**Powered hand exoskeleton for piano practice, left hand**

**Who and why**
- A systems integrator fits it in one customer's practice studio. It moves a pianist's relaxed fingers, so that they feel movements faster than they can yet play.
- About 10 a year.

**The hand**
- Knuckles 23 mm apart. Ring, middle and index lie 8, 14 and 4 mm ahead of the little finger's.
- Knuckle axes lie 9 to 14 mm under the skin.
- Fingers 17 to 20 mm across, thumb 20 to 23 mm.
- Fingertips 90 mm from the knuckle, thumb tip 60 mm from its root. Fingertips stay bare.

**Performance**
- All five digits move independently at their root joints.
- Each presses a white key: 23.5 mm pitch, 10 mm dip, 3 N at a fingertip, four times a second.
- Fingers: 12° up and 40° down. Thumb: 25° in all.

**Fitting the wearer**
- By hand: thumb unit 35 mm along the hand, finger attachment 4 mm each way.
- With a key: thumb direction 15° each way.

**Limits**
- 460 g in all, without the cable.
- At most 175 mm wide over the hand, thumb unit excluded.
- Survives a 750 mm fall from keyboard to floor.
- Indoors, against warm, damp skin.

**Connection to the site**
- The desk holds the controller, stop button and 12 V supply, fused at 7.5 A. Power budget: 20 W.
- The desk cable ends in a 15-way D-sub plug (DA-15).
- It carries five command lines, five analogue position lines and a 3.3 V, 150 mA sensor supply.

## Design

**What a key asks of a knuckle**

A key pushes back with 3 N at 90 mm, which is 0.27 N m at the knuckle. A 10 mm dip is 6.4° of finger. With some lift I allow a 20° stroke, and at 4 Hz that peaks at π × 4 × 20 = 251°/s. I hold each finger 32 mm ahead of its knuckle, so the cuff pushes with 270 / 32 = 8.4 N in normal work.

I first consider leaving the motors on the desk and pulling the fingers by sheathed cables. That would take about 115 g of servos off the hand. But a sheath that bends through 180° with a friction of 0.15 multiplies the pull by e^(0.15π) = 1.6, and each digit needs a cable each way. At four strokes a second the friction and slack would blur the movement I want to teach. The motors go on the hand, and I accept the mass.

**A hinge with no room for a pin**

The device must turn each finger about the finger's own joint. Knuckles 23 mm apart with 20 mm fingers leave 3 mm between them, too little for a side hinge. A plain hinge on the back of the hand sits about 29 mm above the joint, so at 45° its cuff would shift against the finger by 2 × 29 × sin 22.5° = 22 mm.

I use a double parallelogram. Two root pivots stand 25 mm apart on a frame. Rocker plates and long plates turn on them, and two bars carry the motion forward to the output plates. These turn about a point 36 mm beyond the lower pivot, inside the wearer's knuckle. An arched base and a 5 mm foam pad put the skin 9.5 to 13 mm above those points. The range is 15° up and 45° down.

The plates are 2 mm 6061 in pairs, 6.2 mm apart. Turned 7075 pins have shoulders that set this gap, and their ends are pressed into reamed holes. With the press fit alone a plate could work off and wrench a finger, so each plate must also be staked over the pins' chamfered ends. The model has only the press fit yet; the staking has to be added before release. Each pivot between the plates runs in two flanged plastic bushes, reamed in line after pressing.

The two bars have different jobs. The front bar has a pin at each end, so it only pushes and pulls. At a stall that is up to 0.9 × 1.18 / (0.022 × sin 21°) = 135 N, or 9 MPa beside its 4 mm seats, and printed PA12, with a strength of about 48 MPa, is enough. The long bar has three pins and carries the cuff's force in bending. At a stall, with the cuff set 5 mm back, that is 37 N on a 36 mm arm. Its eye, 7 mm deep and 4.9 mm thick with a 4 mm seat, has a section modulus of 32 mm³, so it sees about 42 MPa in bending. That is low for 6061, which yields at about 275 MPa, and too near the limit for nylon, so this bar is milled.

**Servos in two rows**

I choose a 12 V mini servo with 0.3 N m lasting torque, 0.9 N m at stall, and 500°/s at the lasting torque. The 17 mm crank pushes an 18.5 mm ear on the rocker, which gears it down by roughly 1.08 to 1.18 over the travel. The servo therefore gives 0.27 / 1.08 = 0.25 N m at the least favourable point, before friction. It turns at up to 251 × 1.18 = 296°/s.

Each linkage is 10.2 mm wide, which leaves 12.8 mm to the next. A servo 25 mm long along its shaft does not fit there. The servos stand outboard of their linkages instead, with those of ring and middle behind those of little and index. Their shafts lie 67.5 and 34 mm behind the lower pivots. The outer guards end 77.5 mm from the centre line.

At a stall the short rod carries 0.9 / (0.017 × sin 38.5°) = 85 N at full extension. I don't want that to bend the servo's shaft, so a stub shaft on the crank runs in a 3 × 6 × 2.5 ball bearing in the root frame. The frames are milled from acetal, with bearing and bush seats cut in one set-up. A magnet in each stub faces an angle sensor, which reports the crank's true position.

**A thumb that has to be fitted**

The thumb has the same kind of linkage lying on its side, with a 29 mm crank. Its printed housing hangs from a 2 mm laser-cut plate with a 5 mm slot. A wing nut locks it anywhere in 41 mm of travel, and keys in the slot keep it straight. For direction, a milled yoke turns 20° each way on a block pressed into the hanger. One M3 screw clamps the yoke metal on metal, so the nylon doesn't creep under the clamp.

The thumb's axis leans 37° from the hand's normal, so at most sin 37° = 0.6 of the tip's movement is downward. This is the weakest point of the layout.

**Making ten a year**

Ten sets don't pay for moulds. Base, servo bands, guards, saddles and thumb housing are powder-printed in PA12, which also stands knocks. I ream or drill the seats that matter after printing. The finger rails are laser-cut 7075. Straps are hook-and-loop fabric, and the pads are closed-cell foam. Servos, bearings, bushes, screws, inserts and connectors are bought.

**Leads and tether**

Servo leads run under the guards to a fused junction board behind the knuckles. Five stalled servos draw 5 × 1.4 = 7 A, so the power plug is rated at 8 A. The thumb's leads loop in a sleeve with slack for the slide. The tether's 6 mm cable is clamped at both ends, and its far end is a small box with the DA-15 socket.

**Assembly and service**

The finger linkages are pinned together on the bench, and are to be staked there, then screwed to the base from below, ring and middle first. Each finger's servo goes into its band with crank and stub, and the unit slides in sideways until the stub enters its bearing. The bearing thus places the band, whose screws stand in slots. Junction board, plugs and guards follow, then the thumb module, the cover, the pad and the straps. To change a finger's servo I open the cable cover, unplug the lead, and take off the guard, the rod's clip and two band screws. For the middle finger's servo the index finger's guard and the thumb's plate come off too. The inner bearing ring is bonded to the stub, so the bearing comes out with the crank.

**Against the brief**

- Ten a year: met, no moulds.
- Knuckle positions and depth: met, 9.5 to 13 mm under the skin.
- Finger force: the servos meet it on rating, with 0.25 of 0.30 N m for a finger and 0.18 / 1.08 = 0.17 N m for the thumb. Friction is to be tested. But the cuff ends 48 mm from the knuckle, and whether a relaxed finger's outer joints pass 3 N on to the key isn't shown. I must test that on a hand before release; if they fold, the cuff needs a splint over them.
- Four presses a second: met on rating. A finger's servo needs 296 of 500°/s; the thumb's, with a 25° stroke, needs π × 4 × 25 × 1.17 = 368°/s. To be tested on a hand.
- Independent movement: met, a servo and linkage for each digit.
- Finger range: met, 15° up and 45° down. Thumb range: met, 30°.
- Thumb on its key: missed. I estimate 13.6 mm down but 21 mm outward over a 25° stroke, nearly a key's width. A 10 mm dip drags the tip 15 mm sideways, and a 20 mm thumb has 3.5 mm to spare on its key. The tilt doesn't remove this. A new hanger must bring the thumb's axis close to level; the angle and the room over the keys are to be worked out, then tested. The model below doesn't have the new hanger and yoke yet; these, the staking, the test of finger force and the answers on mass and power hold up its release.
- Digit sizes: met at the thumb, whose cuff takes 18 to 26 mm. The finger straps adjust too, but between two 20 mm fingers two straps and a lap take 1 + 1 + 1.1 = 3.1 mm of the 3 mm there. The lap must end above the finger's widest point. Fingertips stay bare.
- Settings: the travel is met, 41 mm and 20° each way at the thumb, 5 mm each way at the fingers. But the tilt axis lies 41 mm from the thumb's turning point, so 15° of tilt moves that point 11 mm off the joint. The new hanger and a new yoke must put the tilt axis through that point. It then runs through the linkage's root pivots, so the room for a joint behind them is to be worked out. The fit is to be tested.
- Width: met, 155 mm.
- Mass: missed. I estimate 232 g for base, servos and box, 4 × 43 g for the fingers and 122 g for the thumb, 526 g in all. No cheap change sheds 66 g: will the buyer take 526 g, and what the new hanger and yoke may add?
- Power: four fingers at 0.25 N m draw about 4 × 0.39 A × 12 V = 19 W. The thumb's 3 N at 60 mm adds up to 3 W, so all five at once need 22 W: missed. That is before friction: may the desk give 28 W, the 5 × 0.47 A × 12 V that the servos draw at their lasting torque? Its fuse passes 90 W, and a shorter crank would push harder at a stall.
- Desk connection: met, DA-15 with five commands and five angles.
- Fall of 750 mm: to be tested.
- Damp skin: closed-cell foam where the hand bears. The straps are fabric and nothing is sealed, so wear is to be tested.

Three trade-offs remain. No spring takes up the pivots' play, which I estimate at 0.7 mm at a level fingertip and 1.2 mm at worst. The staking that is to keep the plates on their pins will make bushes harder to change. Travel is limited by the controller first; the hard stops lie 2.4° past full extension and 5° past a finger's full flexion.

design.py (build123d, millimetres) builds the pieces and their assembly, and ends with product, the parts list, where each made piece names the folder of its shop programs. Its other words: bodies: what moves as one, the first standing still; joins: how the copies of a body hold; joints: a tree, each at 0 in the pose drawn; flexible: thin and springy; stops: copies that meet at the end of a range; loops: pins that close a linkage; cables: drawn only; order: each copy with the way it comes from, and how far; show: about six seconds of the product at work; stands: false if it is held, hung or bolted down; mounted: what a wall, door or bench holds; yearly: how many are made in a year; spec: the ratings, loads, sizes and flows of such a product; drives: what moves each axis; tools: tool points with their payload; tolerances: datums, sizes and fits that matter, by piece. Part 1 of 4:

FILE: design.py
"""Five-axis hand exoskeleton for piano practice, left hand.

Each digit has a servo, a crank and rod, and a double parallelogram that turns its cuff about the wearer's knuckle.
x runs across the hand toward the thumb, y along the fingers; heights are given from the top face of the base.
"""
import math
from collections import defaultdict
from dataclasses import dataclass

from build123d import *


LIFT = 100

# Small fasteners
M2, M2_CLOSE, M2_CLEAR, M2_SINK, M2_HEAD_ROOM = 2, 2.2, 2.4, 4.5, 4.8
M3, M3_CLEAR, M4, M4_CLEAR = 3, 3.4, 4, 4.5
INSERT_LENGTH, INSERT_OVER, INSERT_BOSS_D = 4, 1, 5.6  # heat-set inserts: the hole is the thread + 1
FIT, LEAD_IN = 0.2, 0.3  # between printed pieces; the chamfer at a seat's mouth and on a pin's end
DOWEL_D, SHORT_DOWEL, STRAP_DOWEL, BONDED_DOWEL_SEAT = 2, 6, 20, 2.3  # ISO 2338; the seat leaves room for epoxy
M3_NUT_H = 2.4

# Linkage, in its own plane: x forward, y up, z across; the origin is the lower root pivot
ROOT_SPAN, ROOT_ANGLE = 25, 120
ROCKER_LENGTH, LONG_LENGTH, BAR_LENGTH = 38, 60, 36
REST_ANGLE = 84  # of rocker, long plates and output plates at zero flexion
ROCKER_EAR, ROCKER_SPACER = (18.5, 33), (26, 12)  # radius, and angle behind the rocker's top pin
THUMB_EAR, THUMB_SPACER = (33, 15), (20, 8)
LONG_SPACER = 18
PLATE_T, PLATE_R, PLATE_CHAMFER, PLATE_GAP = 2, 3.5, 0.4, 6.2
FRAME_T, BAR_T, BAR_R, BAR_EDGE, ROD_EYE_R = 5, 4.9, 3.5, 0.5, 3.75
LONG_ROD, SHORT_ROD = 55, 21
BUSH_SEAT, BUSH_FLANGE_D, BUSH_FLANGE_T, BUSH_LENGTH = 4, 6, 0.5, 2.95
CRANK_BUSH_SEAT, CRANK_BUSH_FLANGE_D, CRANK_BUSH_FLANGE_T, CRANK_BUSH_LENGTH = 4.5, 7.5, 0.75, 5
# The bushes of an eye are pressed in and then reamed in line to H7. Hard anodising adds 0.025 to a journal of h7, which leaves 0.005 to 0.025 of play
BUSH_BORE, JOURNAL_D = 3, 2.97  # of pivot pins and crank pins alike
PIN_SEAT, PIN_END_D, PIN_SEAT_CHAMFER = 2, 2.03, 0.15  # a pivot pin's ends are pressed into the plates up to its shoulders
CARRIER_PIN_SEAT, ARM_PIN_SEAT = 3.02, 3.2  # room for retaining compound in aluminium, for epoxy in nylon
FINGER_RANGE, THUMB_RANGE = (-15, 45), (-15, 15)  # flexion at the knuckle, from the rest angle; the thumb stays clear of the index finger
OVERTRAVEL, HEEL_LEVERS, HEEL_RELIEF = 5, (4.5, 6.5), 5  # a finger's flexion stop, so many degrees past the range
FINGER_PITCH, ROOT_Y = 23, {"little": 65.5, "ring": 73.5, "middle": 79.5, "index": 69.5}
FLEXION = {"little": -2, "ring": 2, "middle": 2, "index": 0, "thumb": -10}

# Root frames
ROOT_HEIGHT, SHAFT_RISE, FRAME_FOOT = 2.5, 26, -BAR_R
LONG_REACH, SHORT_REACH = 67.5, 34  # servo shaft behind the lower pivot
FRAME_BOSS_R, FRAME_LEG, FRAME_CORNER, FRAME_FILLET = 5, 7, 1, 3.5
FRONT_FOOT, FRONT_FOOT_SCREW, FOOT_THREAD = -13.5, -9.5, 6.5
BEARING_BORE, BEARING_D, BEARING_W, BEARING_FLANGE_D, BEARING_FLANGE_T = 3, 6, 2.5, 7.2, 0.6  # MF63ZZ
FRAME_BEARING_SEAT = BEARING_D - 0.03

# Drive; levels are measured along the servo's shaft from the middle of the linkage
CRANK_LENGTH, THUMB_CRANK_LENGTH = 17, 29  # shorter than the rocker's ear, so that the linkage gears the servo down
CRANK_LEVEL, CRANK_T, CRANK_HUB_R, CRANK_TIP_R, CRANK_CHAMFER = 3.5, 5, 8.5, 4.5, 0.8
CRANK_PIN_SEAT, KNURL_D, CRANK_BOSS_D, CRANK_PIN_GRIP = 5, 5.1, 8, 8  # the thumb's rod pulls less than half as hard, and needs no boss
CRANK_PIN_HEAD_D, CRANK_PIN_HEAD_T, CRANK_PIN_JOURNAL = 6, 0.6, 7.8
CLIP_D, CLIP_T, CLIP_GROOVE_D, CLIP_GROOVE_W, CLIP_LAND = 6, 0.6, 2.3, 0.7, 1  # DIN 6799
STUB_D, STUB_JOURNAL, STUB_SHOULDER_D, STUB_FLANGE_D, STUB_FLANGE_T, STUB_SPIGOT_D, STUB_SPIGOT_L = 2.98, 5.3, 4, 16, 1.4, 3.98, 1.4
SPIGOT_SEAT, HORN_SCREW_FIT = 4, 2.1  # in the crank
MAGNET_D, MAGNET_T, MAGNET_SEAT, MAGNET_SINK = 2, 2, 2.1, 1.5  # magnetised across its diameter
HORN_D, HORN_T, HORN_HUB_D, HORN_HEIGHT, HORN_WEB, HORN_SCREW_R = 14, 3, 7.5, 3.3, 1, 5
SPLINE_D, SPLINE_ROOT_D, SPLINE_TEETH = 5, 4.5, 15
SERVO_LEVEL, SERVO_DEPTH, SERVO_LENGTH, SERVO_WIDTH, SERVO_NOSE, SERVO_CORNER = 12.2, 25, 35, 16, 8, 2
SERVO_SCREW_INSET, SERVO_CAP, SERVO_LEAD = 2.2, 4.5, 5.3
VENTS, VENT_PITCH, VENT_AT, VENT_SIZE = 5, 1.8, (2.5, 5), (0.8, 2.2, 1.2)
CASE_SCREW_D, CASE_SCREW_LENGTH, CASE_SCREW_SINK, CASE_THREAD, SPLINE_THREAD = 1.4, 7, 1, 9, 5
SERVO_MOUNTS, MOUNT_THREAD = [(x, y) for x in (10, 24) for y in (-5, 5)], 5  # tapped M2 in the output face, from the shaft
MOUNT_WALL, MOUNT_POSITION, HORN_WINDOW = 2, 0.18, 15  # the wall that a servo is screwed to; its holes, ISO 273 fine, are drilled in a jig
SERVO_END, MOUNT_LEVEL, MOUNT_MIDDLE = SERVO_LEVEL + SERVO_DEPTH, SERVO_LEVEL - MOUNT_WALL, SERVO_LEVEL - MOUNT_WALL / 2
SERVO_RATED, SERVO_STALL, SERVO_SPEED = 0.3, 0.9, 500  # N m, and degrees a second at the rated torque (750 free)
SENSOR_HOLE, SENSOR_BACK, SENSOR_SIZE, SENSOR_T, SENSOR_GAP = 8, 6, 17, 1, 3
SENSOR_PADS = [(9, 4.6), (6.8, 6.8), (4.6, 9)]

# Servo bands and guards: x along the shaft, y forward of it
SHAFT_Z = ROOT_HEIGHT + SHAFT_RISE
SERVO_TOP = SHAFT_Z + SERVO_NOSE
BAND_TO, BAND_SKIRT, BAND_WALL, BAND_CORNER = 25.5, 16, 1.4, 4.5  # the index finger's crank and rod swing past the middle finger's band
SERVO_ROOM = 0.4  # between a servo's sides and its band or sleeve
BAND_FOOT, BAND_FOOT_X, BAND_FOOT_HEIGHT, BAND_SCREW_Y = 14, (MOUNT_LEVEL, MOUNT_LEVEL + 7), 6, 11
BAND_SCREW_SEAT, BAND_SLOT = -2, 1  # the band's screws stand in slots of the base
BAND_SCREW_X, BAND_INNER = sum(BAND_FOOT_X) / 2, SERVO_WIDTH / 2 + SERVO_ROOM
BAND_OUTER = BAND_INNER + BAND_WALL
GUARD_SCREW_X, GUARD_SCREW_Z, GUARD_KEY_W, GUARD_KEY_H, GUARD_KEY_Y = 21.5, 28, 6, 5.6, -13
GUARD_SCREW_SEAT = GUARD_KEY_Y - 2.4
GUARD_TOP, GUARD_BOTTOM, GUARD_ROOF, GUARD_SKIRT, GUARD_EDGE = 32, 21, 30.6, 1.2, 1.2
GUARD_REAR, GUARD_FRONT, GUARD_OUTER, GUARD_CORNER = -17, 4.5, 43, 14
REAR_GUARD_FROM, FRONT_GUARD_FROM = 9, 17

# Output link and cuff: origin in the knuckle, x along the finger, y up
OUTPUT_PINS, OUTPUT_SPACER = [(0, 30), (7, 30)], (7, 48)
RAIL_TOP, RAIL_T, RAIL_W, RAIL_FROM, RAIL_TO = 21.5, 2, 9, -5, 46
CARRIER_END, CARRIER_TOP, CARRIER_CORNER, CARRIER_THREAD = 3.5, 33, 1, 4.6
CUFF_TRAVEL, CUFF_PIN_X, RAIL_SLOT_W = 5, 18.5, 2.2
KNOB_X, KNOB_D, KNOB_HEAD, KNOB_SHANK, KNOB_FLUTES = 32, 12, 3.5, 16, 24
SADDLE_FROM, SADDLE_TO, SADDLE_W, SADDLE_R, SADDLE_CORNER, SADDLE_EDGE = 13, 48, 18, 11, 5.5, 2.2
TOWER_L, TOWER_W, TOWER_TOP, BUCKLE_L, BUCKLE_FROM, BUCKLE_TOP, BUCKLE_CORNER = 11, 12.6, 30.5, 15, 25.5, 28.5, 2.5
RAIL_PLAY, WINDOW_FROM, WINDOW_TO, WINDOW_FLOOR, DOWEL_BOSS_D = 0.25, 15.5, 45, 1.2, 5
NUT_KNURL_D, NUT_SEAT, NUT_LENGTH, NUT_FLANGE_D, NUT_FLANGE_T = 5.6, 5.1, 6, 7.5, 1  # the knob's brass insert
NUT_SHOULDER, NUT_WAY_D = 25.5, 8  # it is melted in from below, so the knob's thrust draws its flange against this shoulder
STRAP_T, STRAP_W, STRAP_PLAY, FINGER_R, STRAP_BAR_R = 1, 9, 0.3, 9.5, 1
STRAP_LAP, STRAP_TAB = 1.1, 5  # a sewn or hook-and-loop end lies back on its strap, and runs on straight for a tab
LOOP_DOWEL, LOOP_DOWEL_SEAT, LOOP_BOSS_R = 14, 1.95, 2.3  # pressed through a finger strap's sewn loop, and out again to change it
SEAM_Z, SEAM_BEND_R = (9.5, 23), 3  # the lap of that loop's seam
LINER_T, LINER_FROM, LINER_TO, LINER_ANGLE = 1.5, 15, 41, 100

# Base
BASE_T, BASE_CORNER = 3.5, 3
BASE_SKIN, BASE_RIM, BASE_RIB, BASE_BOSS_D, RIBS_X, RIBS_Y = 1.2, 2.2, 1.2, 7.6, (-35.4, -21, 21, 35.4), (-12, 12, 32)
BEAM_T, BEAM_SPAN = 2.4, 106  # across the base from strap to strap
WING_Y, WING_TIP, WING_WALL = (-9.6, 16), (62.5, -7.5), 1  # a closed bracket under the thumb plate's screws
BASE_OUTLINE = [(-36, -33), (44, -33), (55, -27), (63, -12), (63, 53), (52, 53), (52, 75.5), (43, 75.5), (43, 64), (25, 64), (20, 74), (3, 74),
                (-2, 68), (-20, 68), (-25, 60), (-43, 60), (-43, 75.5), (-53, 75.5), (-53, 53), (-63, 48), (-63, 14), (-58, 2), (-58, -13)]
# The arch and its pad set the hand's height: each remote centre lies 9.5 to 13 under the skin, as a knuckle's axis does
ARCH_R, ARCH_W, ARCH_CROWN, ARCH_SKIN, ARCH_FROM, ARCH_TO = 150, 72, -10, 1, -22, 53
PAD_T, PAD_ANGLE, PAD_INSET, PAD_HOLE = 5, 26, 2, 8
WRIST_STRAP_W, WRIST_STRAP_X, WRIST_STRAP_Y, WRIST_DEPTH, WRIST_CORNER = 15, 38, -18.5, -50, 28
PALM_STRAP_W, PALM_STRAP_Y, PALM_PINS = 10, 65.5, [(-48, -2.5), (54, -1)]  # steel dowels at x, z
PALM_BENDS = [(-21, -22, 25), (15, -25, 22), (32, -11, 20)]  # round the palm: x, z, radius
SEAM_ANGLE, CLOSURE_ANGLE = -45, 240  # where the sewn ends and the hook-and-loop ends lie
BLOCK_X, BLOCK_TOP, BLOCK_BOTTOM = (49.5, 62), 4, -6  # it houses the palm strap's sewn end
BLOCK_POCKET, BLOCK_ROOF = (51.3, 60), 1.6
BLOCK_WINDOW, BLOCK_SLOT = (63.8, 6.4, 4.4), (69.6, 1.4, 5.6)  # in its outer face: y, length, height
SLEEVE_POST, SLEEVE_HEADING, SLEEVE_Z, TIE_PITCH = (49.5, -22.5), -52, 10, 5.5
TIE_W, TIE_T, TIE_HEAD = 2.5, 1, 4.7
TIE_BRIDGE_W, TIE_BRIDGE_T, TIE_LIP, SLEEVE_POST_T = 5, 2, 1.5, 2.4
TETHER_D, THUMB_SLEEVE_D, SPIRAL_D, WIRE_D = 15, 9.5, 4, 1.2
SHRINK_LENGTH = 16  # heat-shrink tube on each end of the thumb's sleeve
CABLE_D, SIGNAL_WIRE_D, POWER_WIRE_D = 6, 0.8, 1.6  # the jacketed cable in the tether's braid, and its cores
CLAMP_W, CLAMP_L, CLAMP_SCREW_X, CLAMP_GRIP, CLAMP_LAND = 16.8, 5.6, 5.6, 5.2, 2  # at each end a land squeezes the jacket
CLAMP_EAR_T, CLAMP_HUMP, BOX_CLAMP_T, TETHER_CLAMP_AT = 2.4, (6.6, 4.4), 5.5, (-26.2, -16.5, 7.5)

# Cable cover and junction board
COVER_W, COVER_WALL, COVER_AXIS, COVER_R, COVER_FRONT = 58, 1.6, (-15.5, 6.5), 12, -11.5
TONGUE_W, TONGUE_END, TONGUE_TOP, TONGUE_FLARE = 6.5, 16, 32.5, 7
COVER_SWEEP, SWEEP_R, CREST_Y, CREST_R, SPINE_W, SPINE_T = (-20, 35), 16, 9, 12, 4.5, 2.2
COVER_SCREW_X, COVER_SCREW_Y, COVER_EAR_T, COVER_EAR_D, COVER_CORNER = 24.5, -30, 2, 5, 2
JUNCTION_AT, JUNCTION_L, JUNCTION_W, JUNCTION_T, JUNCTION_Z = (5, -15), 50, 21, 1.6, 2
JUNCTION_HOLES, JUNCTION_REST, JUNCTION_REST_D = [(-21.7, 7.2), (21.7, 7.2)], (10, -9), 3
CHANNELS = ["ring", "little", "index", "middle", "thumb"]  # from left to right, in both rows of sockets
SERVO_SOCKETS = {name: (9.4 * k, 0.6) for k, name in enumerate(CHANNELS, -2)}
SENSOR_SOCKETS = {name: (7.2 * k, 7) for k, name in enumerate(CHANNELS, -2)}
POWER_SOCKET, SIGNAL_SOCKET = (-2.5, -6.8), (16.6, -6.8)
POWER_PITCH, POWER_PEG_X, POWER_PEG_D = 2.5, -7.18, 1.7  # Molex Nano-Fit 105313

# Thumb slide
THUMB_PLATE_T, THUMB_PLATE_CORNER, THUMB_PLATE_ENDS = 2, 7, (-46.5, 19.5)
THUMB_PLATE_ROOT = [(66, 22, -5), (52, 15, 2), (46, 5, -4), (46, -5, 3)]  # its edge along the servos: x, y, radius
THUMB_PLATE_SCREWS, PLATE_BOSS_DEPTH = [(58, 11.5), (48, -5)], 5.5
SLOT_X, SLOT_FROM, SLOT_TO, SLOT_W, SLOT_MARGIN, BOLT_Y = 75, -43.5, 17.5, 5, 10, -10.5
KEY_W, KEY_REACH, KEY_H, GUIDE_LIP = 4.6, 10, 1.6, 2  # keys in the slot and a lip along the plate's edge guide the hanger
HANGER_X, HANGER_Y, HANGER_T, HANGER_NOSE_T, BOLT_SEAT, BOLT_SOCKET = (66, 87.2), (-34.5, 3), 8.5, 3, 5.5, 7.3
HANGER_CORNER, TIE_FINGER, LEG_LEAN, LEG_TURN, LEG_ROOF, LEG_WALL, CHEEK_SWING = 2.5, 12, 25, -70, 7, 2, 7.5
LEG_AT, LEG_TOP, LEG_CORE_TOP, LEG_CORE_FOOT = (76.6, -22.5), (23, 18.5, 7.5), (15, 11, 4), (8, 5, 2)  # sections: length, width, corner
BOLT_LENGTH, WASHER_D, WASHER_BORE, WASHER_T, WING_NUT_H, WING_NUT_ANGLE = 16, 9, 4.3, 0.8, 4.6, 55
SLEEVE_END, SLEEVE_END_HEADING = (89, -42, -15), 124

# Thumb module: origin in its lower root pivot, x back through the upper pivot, y outboard, z along the servo's shaft
THUMB_ORIGIN, THUMB_YAW, THUMB_PITCH, THUMB_ROLL = (89, 15, -52), -45, 18, -33
THUMB_SHAFT, THUMB_FOOT, THUMB_FOOT_SCREWS, THUMB_ARCH = (31, -13), -25, (14, 38), (20, -8)
WALL_BACK, WALL_FRONT, WALL_FROM, WALL_TO, WALL_BOTTOM = -27.5, -24, -9, 54, -6
DECK_OUTLINE = [(WALL_FROM, WALL_BACK), (WALL_TO, WALL_BACK), (64, -34), (78, -31), (75, -19), (69, 5), (57, 7), (44, 0), (0, 0), (0, -12), (WALL_FROM, -12)]
DECK_PAD, DECK_BOSS_H, DECK_CORNER = [(59, -2, 2), (66, -2, 2), (65, 2, 2), (59, 3.5, 2)], 3, 2
DECK_RIBS, DECK_RIB_T = [(-7, 1, -13.5), (35, 45, -25), (57, 72, -17.5)], 1.6  # from, to, y
LEAD_TIE, LEAD_BRIDGE = (52.5, -14, 18.3), (8, 4.6)
TUBE_TIE_X, THIN_SLEEVE_D = 42, 2.6  # the sensor's lead is tied under the tilt tube
SERVO_SLEEVE_TO, SERVO_SLEEVE_CORNER = 26.2, 3.5
SLEEVE_RIBS, SLEEVE_RIB_TOP, SLEEVE_BOSS = (19, 27), 21, (23, 21, 5)  # the boss: x, z, diameter
DECK_STUDS, STUD_D, STUD_H = [(4, -25), (42, -28)], 3.5, 1
THUMB_OVERTRAVEL, STOP_ALONG, STOP_W, STOP_Z = 3, (9, 25), 5, (5.6, 15.2)  # the block that the crank's flank meets past full flexion
THUMB_BOSS_Y, THUMB_GUARD_SCREWS, THUMB_GUARD_SCREW_Z = 0, (12, 30), 23
THUMB_GUARD_END, THUMB_GUARD_TOP, THUMB_GUARD_FROM, THUMB_GUARD_WALL = 46, 41.5, 19, 2
THUMB_CHANNEL = [(38, -14.8, 1), (43.8, -14.8, 1), (41.5, -7, 3.2), (40, -1, 1), (38, -1, 1)]  # in the guard's end, for the lead
THUMB_GUARD_POCKET, WALL_WINDOW = ((9, 37), (-7, 0)), ((19, 33), (-3, 7))
THUMB_GUARD = [(6, -7, 2), (35, -13, -4), (41.2, -15, 2), (44, -15, 2), (37, -7, 9), (7, -1, 3)]  # its plan: x, y, radius
YOKE_ENDS, YOKE_CHEEK, YOKE_WEB, YOKE_T, YOKE_TIP, TILT_Y = (3, 53), 5, 3, 10, -46, -41
YOKE_FILLET, YOKE_NOSE, TILT_BARREL_D, TILT_BARREL_L, TILT_BARREL_CHAMFER, TILT_TUBE_D = 3.5, 2, 12, 4, 0.8, 6
HANGER_EYE_D, TILT_SEAT, TILT_KNURL_D, TILT_SHANK_L, TILT_BORE, TILT_RANGE = 14, 8, 8.1, 22, 3.2, 20
TILT_END_PLAY = 0.5  # the tilt block stands so far out of the hanger, and the yoke is clamped on metal only
THUMB_CUFF_AT, THUMB_CUFF_R, THUMB_CUFF_L, THUMB_CUFF_WALL, THUMB_CUFF_RIM, THUMB_CUFF_RIM_H = (32, 4.5), 12.5, 20, 2.1, 2, 1.5
CUFF_TIPS, CUFF_TIP_R, CUFF_PEAK = (-65, 113), 1.4, (8.5, 16, 2.5)  # a half-round saddle for thumbs of 18 to 26
CUFF_PIN, CUFF_PIN_BOSS_R = (15.5, 7), 3  # a dowel on each side of the arm carries the strap
CUFF_WINDOW, THUMB_LINER_ARC = [(4.2, 14.2, 0.5), (9.4, 11.4, 0.6), (8.5, 15.9, 1)], (-58, 164)
CUFF_SEAM_TAB, CUFF_CLOSURE_ANGLE = 7, 205  # where the strap's sewn end and its hook-and-loop end lie
ARM_W, ARM_HEAD_T = 12, 3
ARM_POCKET, ARM_FLOOR = [(13.5, 21, 1), (18.5, 21, 1), (18.5, 28.5, 1), (13.5, 35.5, 1)], 2.5  # from below
ARM_ROOT = [(13, 42), (5, 42), (4, 33), (-3.5, 33), (-3.5, 26), (4, 25), (9, 18)]

# Connector box
BOX_AT, BOX_HEADING, BOX_L, BOX_W, BOX_H, BOX_LOW, BOX_RIDGE, BOX_WALL, BOX_CORNER = (-91, -25), 16, 64, 23, 24, 17, -8, 1.2, 3
BOX_ENTRY, BOX_ENTRY_D, BOX_CLAMP_Z = (-19.5, -4), 7, 18.8
LID_T, LID_POCKET, BOX_SCREWS = 2, (49, 19, 0.8), [(-28.5, 8), (28.5, -8)]
SOCKET_X, SOCKET_Z, SOCKET_PITCH, SOCKET_PIN_PITCH, SOCKET_CUTOUT = 0, 9.5, 33.3, 2.74, (28.8, 11.4)  # D-sub DA-15, mounted from behind
SOCKET_FLANGE_T, POST_FLATS, POST_HEIGHT, POST_STUD, POST_THREAD = 1, 5.5, 5, 6, 3.5  # the posts that its plug is screwed to


# ---------------------------------------------------------------- plane geometry

def polar(radius, angle):
    return Vector(radius * math.cos(math.radians(angle)), radius * math.sin(math.radians(angle)))


def heading(v):
    return math.degrees(math.atan2(v.Y, v.X))


def belt(wheels, closed=True):
    """The straight runs (start, end, heading) of a line round wheels (x, y, r); it turns left round a positive r."""
    runs = []
    for (x1, y1, r1), (x2, y2, r2) in zip(wheels, wheels[1:] + wheels[:closed]):
        span = Vector(x2 - x1, y2 - y1)
        way = heading(span) + math.degrees(math.asin((r1 - r2) / span.length))
        runs.append((Vector(x1, y1) + polar(r1, way - 90), Vector(x2, y2) + polar(r2, way - 90), way))
    return runs


def wrap(r, before, after):
    """The angle through which a belt turns on a wheel."""
    return (after - before) % 360 if r > 0 else -((before - after) % 360)


def outline(wheels):
    """A face bounded by arcs on the wheels and the tangents between them."""
    runs = belt(wheels)
    with BuildSketch(mode=Mode.PRIVATE) as sketch:
        with BuildLine():
            for (x, y, r), (_, end, before), (start, stop, after) in zip(wheels, runs[-1:] + runs, runs):
                if r:
                    ThreePointArc(end, Vector(x, y) + polar(r, before + wrap(r, before, after) / 2 - 90), start)
                Line(start, stop)
        make_face()
    return sketch.sketch


def ribbon(wheels, thickness):
    """The section of a strap or thin wall that runs from a point, round wheels, to a point."""
    runs = belt(wheels, closed=False)
    with BuildSketch(mode=Mode.PRIVATE) as sketch:
        with BuildLine():
            for off in (-thickness / 2, thickness / 2):
                for start, stop, way in runs:
                    Line(start + polar(off, way - 90), stop + polar(off, way - 90))
                for (x, y, r), (_, _, before), (_, _, after) in zip(wheels[1:], runs, runs[1:]):
                    ThreePointArc(*[Vector(x, y) + polar(r + off, before + k * wrap(r, before, after) / 2 - 90) for k in range(3)])
            for point, way in ((runs[0][0], runs[0][2]), (runs[-1][1], runs[-1][2])):
                Line(point + polar(thickness / 2, way - 90), point + polar(thickness / 2, way + 90))
        make_face()
    return sketch.sketch


def sector(inner, outer, start, angle):
    with BuildSketch(mode=Mode.PRIVATE) as sketch:
        with BuildLine():
            arcs = [CenterArc((0, 0), r, start, angle) for r in (inner, outer)]
            for end in (0, 1):
                Line(arcs[0] @ end, arcs[1] @ end)
        make_face()
    return sketch.sketch


def xy(v):
    return v.X, v.Y


def slab(xs, ys, zs):
    """A box between limits."""
    return Solid.make_box(*(abs(b - a) for a, b in (xs, ys, zs)), Plane((min(xs), min(ys), min(zs))))


def drill(at, along, d, depth):
    """A round hole's room, or a round boss."""
    return Solid.make_cylinder(d / 2, depth, Plane(at, z_dir=along))


def countersink(at, along, depth):
    """The room of an ISO 10642 M2 screw whose head is flush at this point."""
    cone = Solid.make_cone(M2_SINK / 2, M2_CLEAR / 2, (M2_SINK - M2_CLEAR) / 2, Plane(at, z_dir=along))
    return cone + drill(at, along, M2_CLEAR, depth)


def insert_hole(at, along, thread=M2, tip=1.5):
    """The seat of a heat-set insert, with room for the screw's tip under it."""
    return drill(at, along, thread + INSERT_OVER, INSERT_LENGTH) + drill(at, along, thread + 0.4, INSERT_LENGTH + tip)


def lead_in(builder, width=LEAD_IN):
    """Chamfers both mouths of the holes just made."""
    chamfer(builder.edges(Select.LAST).filter_by(GeomType.CIRCLE), width)


def funnel(at, along, length, width):
    """The lead-in of a rectangular opening whose length lies along x."""
    mouth, throat = Wire.make_rect(length + 2 * LEAD_IN, width + 2 * LEAD_IN), Pos(0, 0, LEAD_IN) * Wire.make_rect(length, width)
    return Plane(at, x_dir=(1, 0, 0), z_dir=along) * Solid.make_loft([mouth, throat], ruled=True)


CUT, BOTTOM = Mode.SUBTRACT, (Align.CENTER, Align.CENTER, Align.MIN)
UP, DOWN = (0, 0, 1), (0, 0, -1)
UPPER_PIVOT, KNUCKLE = polar(ROOT_SPAN, ROOT_ANGLE), polar(-BAR_LENGTH, ROOT_ANGLE)


# ---------------------------------------------------------------- cheek plates

def rocker_layout(ear, spacer):
    corners = [(0, 0), (ROCKER_LENGTH, 0), xy(polar(*ear))]
    return [(*c, PLATE_R) for c in corners], corners + [xy(polar(*spacer))]


ROCKER_PLATE = rocker_layout(ROCKER_EAR, ROCKER_SPACER)  # each plate: its outline's wheels, and its pins with the spacer last
THUMB_ROCKER_PLATE = rocker_layout(THUMB_EAR, THUMB_SPACER)
LONG_PLATE = [(0, 0, PLATE_R), (LONG_LENGTH, 0, PLATE_R)], [(0, 0), (ROCKER_LENGTH, 0), (LONG_LENGTH, 0), (LONG_SPACER, 0)]
OUTPUT_PLATE = ([(*c, PLATE_R) for c in (*OUTPUT_PINS, OUTPUT_SPACER, (0, LONG_LENGTH))],
                [(0, ROCKER_LENGTH), (0, LONG_LENGTH), *OUTPUT_PINS, OUTPUT_SPACER])


def cheek_plate(wheels, pins):
    with BuildPart() as plate:
        extrude(outline(wheels), PLATE_T / 2, both=True)
        chamfer(plate.faces().filter_by(Plane.XY).edges(), PLATE_CHAMFER)
        with Locations(*pins):
            Hole(PIN_SEAT / 2)
        lead_in(plate, PIN_SEAT_CHAMFER)
    return plate.part


def make_rocker_plate():
    return cheek_plate(*ROCKER_PLATE)


def make_thumb_rocker_plate():
    return cheek_plate(*THUMB_ROCKER_PLATE)


def make_long_plate():
    return cheek_plate(*LONG_PLATE)


def make_output_plate():
    return cheek_plate(*OUTPUT_PLATE)


def make_pivot_pin():
    """Its shoulders set the plates apart, and its ends lie flush in them."""
    with BuildPart() as pin:
        Cylinder(PIN_END_D / 2, PLATE_GAP + 2 * PLATE_T)
        chamfer(pin.edges().filter_by(GeomType.CIRCLE), LEAD_IN)
        Cylinder(JOURNAL_D / 2, PLATE_GAP)
    return pin.part


# ---------------------------------------------------------------- bars and rods

LONG_BAR = [(0, BUSH_SEAT), (ROOT_SPAN, BUSH_SEAT), (ROOT_SPAN + BAR_LENGTH, BUSH_SEAT)]  # each eye: place, bush seat
FRONT_BAR = [(0, BUSH_SEAT), (BAR_LENGTH, BUSH_SEAT)]
LONG_ROD_EYES = [(0, CRANK_BUSH_SEAT), (LONG_ROD, BUSH_SEAT)]
SHORT_ROD_EYES = [(0, CRANK_BUSH_SEAT), (SHORT_ROD, BUSH_SEAT)]


def bar(eyes, first_r=BAR_R):
    with BuildPart() as link:
        extrude(outline([(0, 0, first_r), (eyes[-1][0], 0, BAR_R)]), BAR_T / 2, both=True)
        chamfer(link.faces().filter_by(Plane.XY).edges(), BAR_EDGE)
        for x, seat in eyes:
            with Locations((x, 0)):
                Hole(seat / 2)
            lead_in(link)
    return link.part


def make_long_bar():
    return bar(LONG_BAR)


def make_front_bar():
    return bar(FRONT_BAR)


def make_long_rod():
    return bar(LONG_ROD_EYES, ROD_EYE_R)


def make_short_rod():
    return bar(SHORT_ROD_EYES, ROD_EYE_R)


# ---------------------------------------------------------------- root frames

@dataclass
class Frame:
    wheels: list  # outline
    pivots: list
    shaft: tuple
    board_holes: list
    foot: float
    foot_screws: tuple


def finger_frame(reach):
    sole, half, beam = FRAME_FOOT + FRAME_CORNER, FRAME_LEG / 2, 2 * FRAME_FILLET
    wheels = [(0, 0, BAR_R), (*xy(UPPER_PIVOT), BAR_R), (-reach, SHAFT_RISE, FRAME_BOSS_R),
              (-reach - half + FRAME_CORNER, sole, FRAME_CORNER), (-reach + half - FRAME_CORNER, sole, FRAME_CORNER),
              (-reach + half + FRAME_FILLET, SHAFT_RISE - beam, -FRAME_FILLET), (UPPER_PIVOT.X - beam, UPPER_PIVOT.Y - beam + 1, -FRAME_FILLET),
              (FRONT_FOOT + FRAME_CORNER, sole, FRAME_CORNER)]
    return Frame(wheels, [(0, 0), xy(UPPER_PIVOT)], (-reach, SHAFT_RISE), [(SENSOR_HOLE - reach, SHAFT_RISE), (-reach, SHAFT_RISE - SENSOR_HOLE)],
                 FRAME_FOOT, (FRONT_FOOT_SCREW, -reach))


def thumb_frame():
    (x, y), (first, second), sole, half = THUMB_SHAFT, THUMB_FOOT_SCREWS, THUMB_FOOT + FRAME_CORNER, FRAME_LEG / 2 - FRAME_CORNER
    wheels = [(0, 0, BAR_R), (first - half, sole, FRAME_CORNER), (first + half, sole, FRAME_CORNER), (*THUMB_ARCH, -FRAME_FILLET - 1),
              (x - half, sole, FRAME_CORNER), (second + half, sole, FRAME_CORNER), (x + SENSOR_HOLE, y, BAR_R), (ROOT_SPAN, 0, BAR_R)]
    return Frame(wheels, [(0, 0), (ROOT_SPAN, 0)], THUMB_SHAFT, [(x + SENSOR_HOLE, y), (x, y - SENSOR_HOLE)], THUMB_FOOT, THUMB_FOOT_SCREWS)


LONG_FRAME, SHORT_FRAME, THUMB_FRAME = finger_frame(LONG_REACH), finger_frame(SHORT_REACH), thumb_frame()


def root_frame(frame):
    with BuildPart() as root:
        extrude(outline(frame.wheels), FRAME_T / 2, both=True)
        with Locations(*frame.pivots):
            Hole(BUSH_SEAT / 2)
        lead_in(root)
        with Locations(frame.shaft):
            Hole(FRAME_BEARING_SEAT / 2)
        lead_in(root)
        with Locations(*frame.board_holes):
            Hole(M2 / 2)
        add([drill((x, frame.foot, 0), (0, 1, 0), M2, FOOT_THREAD) for x in frame.foot_screws], mode=CUT)
    return root.part


def make_long_frame():
    return root_frame(LONG_FRAME)


def make_short_frame():
    return root_frame(SHORT_FRAME)


def make_thumb_frame():
    return root_frame(THUMB_FRAME)


# ---------------------------------------------------------------- cranks

def crank_wheels(length):
    return [(0, 0, CRANK_HUB_R), (length, 0, CRANK_TIP_R)]


HORN_SCREWS = [(-HORN_SCREW_R, 0), (HORN_SCREW_R, 0)]


def crank(length, grip):
    """z = 0 is the face toward the linkage; grip is the length of the pin's seat."""
    with BuildPart() as arm:
        extrude(outline(crank_wheels(length)), CRANK_T)
        chamfer(arm.faces().sort_by(Axis.Z)[-1].edges(), CRANK_CHAMFER)
        if grip > CRANK_T:
            add(drill((length, 0, 0), UP, CRANK_BOSS_D, grip))
        Cylinder(CRANK_HUB_R + FIT, STUB_FLANGE_T, align=BOTTOM, mode=CUT)  # the stub shaft's flange lies here
        Hole(SPIGOT_SEAT / 2)
        lead_in(arm)
        with Locations((length, 0)):
            Hole(CRANK_PIN_SEAT / 2)
        lead_in(arm)
        with Locations(*HORN_SCREWS):
            Hole(HORN_SCREW_FIT / 2)
    return arm.part


def make_crank():
    return crank(CRANK_LENGTH, CRANK_PIN_GRIP)


def make_thumb_crank():
    return crank(THUMB_CRANK_LENGTH, CRANK_T)


CLIP_GROOVE = CLIP_LAND - CRANK_PIN_JOURNAL


def crank_pin(grip):
    """Knurled where it is pressed through the crank, up to its head; z = 0 is the crank's face toward the linkage."""
    with BuildPart() as pin:
        Cylinder(KNURL_D / 2, grip, align=BOTTOM)
        chamfer(pin.edges().sort_by(Axis.Z)[0], LEAD_IN)
        with Locations((0, 0, grip)):
            Cylinder(CRANK_PIN_HEAD_D / 2, CRANK_PIN_HEAD_T, align=BOTTOM)
        with Locations((0, 0, -CRANK_PIN_JOURNAL)):
            Cylinder(JOURNAL_D / 2, CRANK_PIN_JOURNAL, align=BOTTOM)
        ends = pin.edges().group_by(Axis.Z)
        chamfer(ends[0] + ends[-1], LEAD_IN)
        with BuildSketch(Plane.XY.offset(CLIP_GROOVE)):
            Circle(JOURNAL_D)
            Circle(CLIP_GROOVE_D / 2, mode=CUT)
        extrude(amount=CLIP_GROOVE_W, mode=CUT)
    return pin.part


def make_crank_pin():
    return crank_pin(CRANK_PIN_GRIP)


def make_thumb_crank_pin():
    return crank_pin(CRANK_T)


STUB_SHOULDER = CRANK_LEVEL - FRAME_T / 2 - BEARING_FLANGE_T


def make_stub_shaft():
    """The horn's screws clamp its flange on the crank; z = 0 is the flange's face toward the bearing."""
    with BuildPart() as stub:
        Cylinder(STUB_FLANGE_D / 2, STUB_FLANGE_T, align=BOTTOM)
        add([drill((0, 0, STUB_FLANGE_T), UP, STUB_SPIGOT_D, STUB_SPIGOT_L), drill((0, 0, 0), DOWN, STUB_SHOULDER_D, STUB_SHOULDER),
             drill((0, 0, -STUB_SHOULDER), DOWN, STUB_D, STUB_JOURNAL)])
        ends = stub.edges().group_by(Axis.Z)
        chamfer(ends[0] + ends[-1], LEAD_IN)
        add(drill((0, 0, -STUB_SHOULDER - STUB_JOURNAL), UP, MAGNET_SEAT, MAGNET_SINK), mode=CUT)
        add([countersink(at, UP, STUB_FLANGE_T) for at in HORN_SCREWS], mode=CUT)
    return stub.part


# ---------------------------------------------------------------- finger cuffs

def heel():
    """The outline under and behind the long bar's last eye. The bar comes down on its flat just past full flexion.

    Just past full extension the two bars lie on each other.
    """
    back = ROOT_ANGLE + 90 - REST_ANGLE + FINGER_RANGE[1] + OVERTRAVEL
    flat = [Vector(0, ROCKER_LENGTH) + polar(lever, back) + polar(BAR_R + CARRIER_CORNER, back + 90) for lever in HEEL_LEVERS]
    return [(0, ROCKER_LENGTH, -HEEL_RELIEF), *[(*xy(at), CARRIER_CORNER) for at in flat]]


RAIL_SCREWS = [x for x, _ in OUTPUT_PINS]
CARRIER_WHEELS = [(RAIL_SCREWS[0] - CARRIER_END + CARRIER_CORNER, RAIL_TOP + CARRIER_CORNER, CARRIER_CORNER),
                  (RAIL_SCREWS[1] + CARRIER_END - CARRIER_CORNER, RAIL_TOP + CARRIER_CORNER, CARRIER_CORNER),
                  (*OUTPUT_PINS[1], CARRIER_TOP - OUTPUT_PINS[1][1]), *heel()]
RAIL_WHEELS = [(RAIL_FROM + RAIL_W / 2, 0, RAIL_W / 2), (RAIL_TO - RAIL_W / 2, 0, RAIL_W / 2)]
RAIL_SLOT = [(CUFF_PIN_X + way * (CUFF_TRAVEL - (RAIL_SLOT_W - DOWEL_D) / 2), 0, RAIL_SLOT_W / 2) for way in (-1, 1)]
RAIL_BOTTOM = RAIL_TOP - RAIL_T
STRAP_BAR = (FINGER_R - STRAP_BAR_R, BUCKLE_TOP - STRAP_BAR_R)
LOOP_PIN = (-STRAP_BAR[0], (BUCKLE_FROM + BUCKLE_TOP) / 2)
SEAM_Y = STRAP_LAP - FINGER_R - STRAP_T / 2


def make_cuff_carrier():
    with BuildPart() as carrier:
        extrude(outline(CARRIER_WHEELS), PLATE_GAP / 2, both=True)
        with Locations(*OUTPUT_PINS):
            Hole(CARRIER_PIN_SEAT / 2)
        lead_in(carrier)
        add([drill((x, RAIL_TOP, 0), (0, 1, 0), M2, CARRIER_THREAD) for x in RAIL_SCREWS], mode=CUT)
    return carrier.part


def make_cuff_rail():
    with BuildPart() as rail:
        extrude(outline(RAIL_WHEELS), RAIL_T)
        extrude(outline(RAIL_SLOT), RAIL_T, mode=CUT)
        add([countersink((x, 0, 0), UP, RAIL_T) for x in RAIL_SCREWS], mode=CUT)
    return rail.part


def make_saddle():
    """x along the finger, z up from the finger's axis."""
    half, room = SADDLE_W / 2, STRAP_W / 2 + STRAP_PLAY
    with BuildPart() as saddle:
        with BuildSketch() as plan:
            with Locations(((SADDLE_FROM + SADDLE_TO) / 2, 0)):
                Rectangle(SADDLE_TO - SADDLE_FROM, SADDLE_W)
            fillet(plan.vertices().group_by(Axis.X)[-1], half - 1)
            fillet(plan.vertices().group_by(Axis.X)[0], SADDLE_CORNER)
        extrude(amount=RAIL_BOTTOM)
        fillet(saddle.faces().sort_by(Axis.Z)[-1].edges(), SADDLE_EDGE - 0.2)
        add(drill((0, 0, 0), (1, 0, 0), 2 * SADDLE_R, SADDLE_TO), mode=CUT)
        add(slab((0, SADDLE_TO), (-half, half), (0, SADDLE_R * math.cos(math.radians(LINER_ANGLE / 2)))), mode=CUT)
        with Locations((KNOB_X, 0, RAIL_BOTTOM - 1)):  # the tower that bridges the rail
            Box(TOWER_L, TOWER_W, TOWER_TOP - RAIL_BOTTOM + 1, align=BOTTOM)
        with BuildSketch(Plane.XY.offset(BUCKLE_FROM)):  # the frame that carries the strap
            with Locations((KNOB_X, 0)):
                RectangleRounded(BUCKLE_L, 2 * FINGER_R, BUCKLE_CORNER)
                Rectangle(2 * room, 2 * FINGER_R, mode=CUT)
                Rectangle(2 * room, TOWER_W)
        extrude(amount=BUCKLE_TOP - BUCKLE_FROM)
        with BuildSketch(Plane.YZ.offset(KNOB_X)):  # a bar for the strap's free end
            with Locations((STRAP_BAR[0], LOOP_PIN[1])):
                SlotOverall(BUCKLE_TOP - BUCKLE_FROM - 0.1, 2 * STRAP_BAR_R - 0.1, rotation=90)
        extrude(amount=room + 0.2, both=True)
        for way in (-1, 1):  # two eyes for the dowel in its sewn end
            add(drill((KNOB_X + way * room, *LOOP_PIN), (way, 0, 0), 2 * LOOP_BOSS_R, BUCKLE_L / 2 - room))
        add(drill((KNOB_X - BUCKLE_L / 2, *LOOP_PIN), (1, 0, 0), LOOP_DOWEL_SEAT, BUCKLE_L), mode=CUT)
        lead_in(saddle)
        add(slab((KNOB_X - room, KNOB_X + room), (-half, SEAM_Y + STRAP_T / 2 + FIT), (SEAM_Z[0], RAIL_BOTTOM)), mode=CUT)  # room for the seam
        add(slab((SADDLE_FROM, SADDLE_TO), (-RAIL_W / 2 - RAIL_PLAY, RAIL_W / 2 + RAIL_PLAY), (RAIL_BOTTOM, RAIL_TOP + 2 * RAIL_PLAY)), mode=CUT)
        mouth = saddle.edges().filter_by_position(Axis.X, KNOB_X - TOWER_L / 2, KNOB_X - TOWER_L / 2).filter_by_position(Axis.Y, -TOWER_W / 2 + 1, TOWER_W / 2 - 1)
        chamfer(mouth.filter_by_position(Axis.Z, RAIL_BOTTOM + RAIL_PLAY, RAIL_TOP + 1), LEAD_IN)
        with BuildSketch(Plane.YZ.offset(WINDOW_FROM)):  # lightening window
            Rectangle(SADDLE_W, RAIL_BOTTOM - SADDLE_EDGE, align=(Align.CENTER, Align.MIN))
            Circle(SADDLE_R + WINDOW_FLOOR, mode=CUT)
        extrude(amount=WINDOW_TO - WINDOW_FROM, mode=CUT)
        add(drill((CUFF_PIN_X, 0, RAIL_BOTTOM), DOWN, DOWEL_BOSS_D, RAIL_BOTTOM - SADDLE_R))
        add([drill((KNOB_X, 0, 0), UP, NUT_WAY_D, NUT_SHOULDER), drill((KNOB_X, 0, 0), UP, NUT_SEAT, TOWER_TOP),
             drill((CUFF_PIN_X, 0, RAIL_BOTTOM), DOWN, BONDED_DOWEL_SEAT, RAIL_BOTTOM)], mode=CUT)
    return saddle.part


def strap(wheels, width):
    with BuildPart() as band:
        extrude(ribbon(wheels, STRAP_T), width / 2, both=True)
    return band.part


TURN_R = STRAP_BAR_R + STRAP_T / 2
SHOULDER, SHOULDER_R = (STRAP_BAR[0] - TURN_R, RAIL_BOTTOM - 2), 2 * TURN_R
# One end is sewn into a loop on the bench, and takes the dowel; the other goes up behind the bar, is pulled down over it, and closes on itself
FINGER_STRAP = [(SEAM_Y, SEAM_Z[0], 0), (SEAM_Y + SEAM_BEND_R, SEAM_Z[1], -SEAM_BEND_R), (*LOOP_PIN, TURN_R), (0, 0, FINGER_R + STRAP_T / 2),
                (*SHOULDER, SHOULDER_R), (STRAP_BAR[0], BUCKLE_FROM + STRAP_BAR_R, -TURN_R), (*STRAP_BAR, -TURN_R),
                (*SHOULDER, -SHOULDER_R - STRAP_LAP), (SHOULDER[0] + SHOULDER_R + STRAP_LAP, 0, 0)]


def make_finger_strap():
    return strap(FINGER_STRAP, STRAP_W)


def lining(outer, thickness, start, angle, length, holes=()):
    """holes: (angle, z, diameter)."""
    with BuildPart() as foam:
        extrude(sector(outer - thickness, outer, start, angle), length, dir=UP)
        for at, z, d in holes:
            add(drill((0, 0, z), polar(1, at), d, 2 * outer), mode=CUT)
    return foam.part


FINGER_LINER = (SADDLE_R, LINER_T, 90 - LINER_ANGLE / 2, LINER_ANGLE, LINER_TO - LINER_FROM)


def make_finger_liner():
    return lining(*FINGER_LINER)


# ---------------------------------------------------------------- servo bands and guards

BAND_MOUNTS = [(y, SHAFT_Z - x) for x, y in SERVO_MOUNTS]


def servo_band(side):
    """The servo is screwed to its end wall, which stands on two feet. side: 1 right, -1 left."""
    roof = SERVO_TOP + SERVO_ROOM
    with BuildPart() as band:
        with BuildSketch(Plane.YZ.offset(MOUNT_LEVEL)) as section:
            Rectangle(2 * BAND_OUTER, roof + BAND_WALL, align=(Align.CENTER, Align.MIN))
            fillet(section.vertices().group_by(Axis.Y)[-1], BAND_CORNER)
        extrude(amount=BAND_TO - MOUNT_LEVEL)
        ends = band.faces().sort_by(Axis.X)
        chamfer((ends[0].edges() + ends[-1].edges()).filter_by_position(Axis.Z, 1, roof + BAND_WALL), BAR_EDGE)
        add(slab((BAND_FOOT_X[1], BAND_TO), (-BAND_OUTER, BAND_OUTER), (0, BAND_SKIRT)), mode=CUT)  # lower down, its sides are as wide as the feet
        with BuildSketch(Plane.YZ.offset(MOUNT_LEVEL)):
            foot = [(BAND_FOOT, 0), (BAND_FOOT, BAND_FOOT_HEIGHT), (BAND_INNER, BAND_FOOT_HEIGHT + BAND_FOOT - BAND_INNER)]
            Polygon(*foot, *[(-y, z) for y, z in reversed(foot)], align=None)
        extrude(amount=BAND_FOOT_X[1] - MOUNT_LEVEL)
        with Locations((GUARD_SCREW_X, GUARD_KEY_Y, GUARD_SCREW_Z)):  # the key that sets the guard
            Box(GUARD_KEY_W, -GUARD_KEY_Y, GUARD_KEY_H, align=(Align.CENTER, Align.MIN, Align.CENTER))
        with BuildSketch(Plane.YZ.offset(SERVO_LEVEL)):
            RectangleRounded(2 * BAND_INNER, 2 * roof, SERVO_CORNER + SERVO_ROOM)
        extrude(amount=SERVO_DEPTH, mode=CUT)
        add([drill((MOUNT_LEVEL, 0, SHAFT_Z), (1, 0, 0), HORN_WINDOW, MOUNT_WALL),
             *[drill((MOUNT_LEVEL, *at), (1, 0, 0), M2_CLOSE, MOUNT_WALL) for at in BAND_MOUNTS]], mode=CUT)
        add([insert_hole((BAND_SCREW_X, way * BAND_SCREW_Y, 0), UP, tip=1) for way in (-1, 1)], mode=CUT)
        add(insert_hole((GUARD_SCREW_X, GUARD_KEY_Y, GUARD_SCREW_Z), (0, 1, 0)), mode=CUT)
        if side < 0:
            mirror(about=Plane.YZ, mode=Mode.REPLACE)
    return band.part


def make_right_band():
    return servo_band(1)


def make_left_band():
    return servo_band(-1)

def servo_guard(side, start):
    """Wraps the servo's rear and outer end, and roofs its lead."""
    def plan(inset):
        corner = (GUARD_OUTER - GUARD_CORNER, GUARD_REAR + GUARD_CORNER, GUARD_CORNER - inset)
        return outline([(start - inset, GUARD_REAR + inset, 0), corner, (GUARD_OUTER - inset, GUARD_FRONT - inset, 0), (start - inset, GUARD_FRONT - inset, 0)])

    with BuildPart() as guard:
        extrude(Plane.XY.offset(GUARD_BOTTOM) * plan(0), GUARD_TOP - GUARD_BOTTOM, dir=UP)
        fillet(guard.faces().sort_by(Axis.Z)[-1].edges(), GUARD_EDGE)
        extrude(Plane.XY.offset(GUARD_BOTTOM) * plan(GUARD_SKIRT), GUARD_ROOF - GUARD_BOTTOM, dir=UP, mode=CUT)
        key = (GUARD_SCREW_X - GUARD_KEY_W / 2 - FIT, GUARD_SCREW_X + GUARD_KEY_W / 2 + FIT)
        inner = (GUARD_SCREW_Z - GUARD_KEY_H / 2, GUARD_ROOF)  # a boss for the screw, and a wall round the servo's end
        add([slab((key[0] - GUARD_SKIRT, key[1] + GUARD_SKIRT), (GUARD_REAR + GUARD_SKIRT, 0), inner),
             slab((key[1], SERVO_END + SERVO_ROOM + GUARD_SKIRT), (-BAND_OUTER - FIT, GUARD_FRONT - GUARD_SKIRT), inner)])
        add([slab((0, SERVO_END + SERVO_ROOM), (-BAND_INNER, BAND_OUTER), (0, SERVO_TOP)),
             slab((0, BAND_TO + FIT), (-BAND_OUTER - FIT, 0), (0, SERVO_TOP)),
             slab(key, (GUARD_KEY_Y, 0), (GUARD_BOTTOM, GUARD_SCREW_Z + GUARD_KEY_H / 2 + FIT / 2)),
             drill((GUARD_SCREW_X, GUARD_REAR, GUARD_SCREW_Z), (0, 1, 0), M2_CLEAR, -GUARD_REAR),
             drill((GUARD_SCREW_X, GUARD_SCREW_SEAT, GUARD_SCREW_Z), (0, -1, 0), M2_HEAD_ROOM, -GUARD_REAR)], mode=CUT)
        if side < 0:
            mirror(about=Plane.YZ, mode=Mode.REPLACE)
    return guard.part


def make_right_rear_guard():
    return servo_guard(1, REAR_GUARD_FROM)


def make_left_rear_guard():
    return servo_guard(-1, REAR_GUARD_FROM)


def make_right_front_guard():
    return servo_guard(1, FRONT_GUARD_FROM)


def make_left_front_guard():
    return servo_guard(-1, FRONT_GUARD_FROM)


# ---------------------------------------------------------------- the five digits

HAND = Pos(0, 0, LIFT)
THUMB_IN_HAND = Pos(THUMB_ORIGIN) * Rot(0, 0, THUMB_YAW) * Rot(0, THUMB_PITCH, 0) * Rot(THUMB_ROLL, 0, 0)
THUMB = HAND * THUMB_IN_HAND


@dataclass
class Digit:
    name: str
    plane: Location  # of its linkage
    side: int  # on which the servo stands
    shaft: Vector
    rod: float
    flex: float
    crank: float = CRANK_LENGTH
    ear: tuple = ROCKER_EAR
    limits: tuple = FINGER_RANGE
    body: str = "base"

    def ear_at(self, flex):
        return UPPER_PIVOT + polar(self.ear[0], REST_ANGLE - flex + self.ear[1])

    def crank_angle(self, flex):
        to_ear = self.ear_at(flex) - self.shaft
        return heading(to_ear) + math.degrees(math.acos((self.crank ** 2 + to_ear.length ** 2 - self.rod ** 2) / (2 * self.crank * to_ear.length)))

    def turn(self, flex):
        return round(self.crank_angle(flex) - self.crank_angle(self.flex), 1)

    def at(self, point, angle=0):
        return self.plane * Pos(point) * Rot(0, 0, angle)

    def on_shaft(self, angle, level=0):
        """z points along the shaft toward the servo."""
        return self.at(self.shaft, angle) * Rot(0 if self.side > 0 else 180, 0, 0) * Pos(0, 0, level)


def finger(name, column):
    """The servos of the inner fingers stand behind those of the outer."""
    reach, rod = (LONG_REACH, LONG_ROD) if abs(column) < 1 else (SHORT_REACH, SHORT_ROD)
    plane = HAND * Pos(column * FINGER_PITCH, ROOT_Y[name], ROOT_HEIGHT) * Plane.YZ.location
    return Digit(name, plane, 1 if column > 0 else -1, Vector(-reach, SHAFT_RISE), rod, FLEXION[name])


FINGERS = [finger(name, k - 1.5) for k, name in enumerate(ROOT_Y)]
THUMB_DIGIT = Digit("thumb", THUMB * Rot(180, 0, 0) * Rot(0, 0, -ROOT_ANGLE), -1,
                    polar(THUMB_SHAFT[0], ROOT_ANGLE) + polar(THUMB_SHAFT[1], ROOT_ANGLE - 90), SHORT_ROD, FLEXION["thumb"],
                    THUMB_CRANK_LENGTH, THUMB_EAR, THUMB_RANGE, "thumb module")
DIGITS = FINGERS + [THUMB_DIGIT]


def pod(digit):
    """Where a finger's shaft crosses its linkage, in plan."""
    return xy(digit.at(digit.shaft).position)


# ---------------------------------------------------------------- base, straps, cable cover

COVER_SCREWS = [(way * COVER_SCREW_X, COVER_SCREW_Y) for way in (-1, 1)]
JUNCTION = Pos(*JUNCTION_AT, JUNCTION_Z)
BAR_Z = -STRAP_BAR_R  # of the bars that the straps turn round
SLEEVE_CLAMP = Pos(*SLEEVE_POST, SLEEVE_Z) * Rot(0, 0, SLEEVE_HEADING)
TETHER_CLAMP = Pos(TETHER_CLAMP_AT) * Plane.YZ.location  # z along the cable, y toward the clamp
CLAMP_SCREWS = [(way * CLAMP_SCREW_X, 0, 0) for way in (-1, 1)]


def clamp_block(thickness):
    """Half of a cable clamp; a negative thickness gives the saddle."""
    return slab((-CLAMP_W / 2, CLAMP_W / 2), (0, thickness), (-CLAMP_L / 2, CLAMP_L / 2))


def cable_way():
    mouths = [drill((0, 0, way * CLAMP_LAND / 2), (0, 0, way), CABLE_D, CLAMP_L / 2) for way in (-1, 1)]
    return drill((0, 0, -CLAMP_L / 2), UP, CLAMP_GRIP, CLAMP_L) + mouths


def make_tether_clamp():
    with BuildPart() as clamp:
        with BuildSketch() as hump:
            Rectangle(*CLAMP_HUMP, align=(Align.CENTER, Align.MIN))
            fillet(hump.vertices().group_by(Axis.Y)[-1], GUARD_EDGE)
        extrude(amount=CLAMP_L / 2, both=True)
        add(clamp_block(CLAMP_EAR_T))
        add([cable_way(), *[drill(at, (0, 1, 0), M2_CLEAR, CLAMP_EAR_T) for at in CLAMP_SCREWS]], mode=CUT)
    return clamp.part


def frame_screws(digit):
    frame = LONG_FRAME if digit.rod == LONG_ROD else SHORT_FRAME
    return [xy(digit.at((x, 0)).position) for x in frame.foot_screws]


def band_screws(digit):
    x, y = pod(digit)
    return [(x + digit.side * BAND_SCREW_X, y + way * BAND_SCREW_Y) for way in (-1, 1)]


FRAME_SCREWS, BAND_SCREWS = ([at for digit in FINGERS for at in screws(digit)] for screws in (frame_screws, band_screws))
JUNCTION_POSTS = [(JUNCTION_AT[0] + x, JUNCTION_AT[1] + y) for x, y in JUNCTION_HOLES]
WRIST_BARS = [way * (WRIST_STRAP_X + TURN_R) for way in (-1, 1)]
ARCH_AXIS = ARCH_CROWN - ARCH_R
BASE_FRONT = PALM_STRAP_Y + STRAP_DOWEL / 2
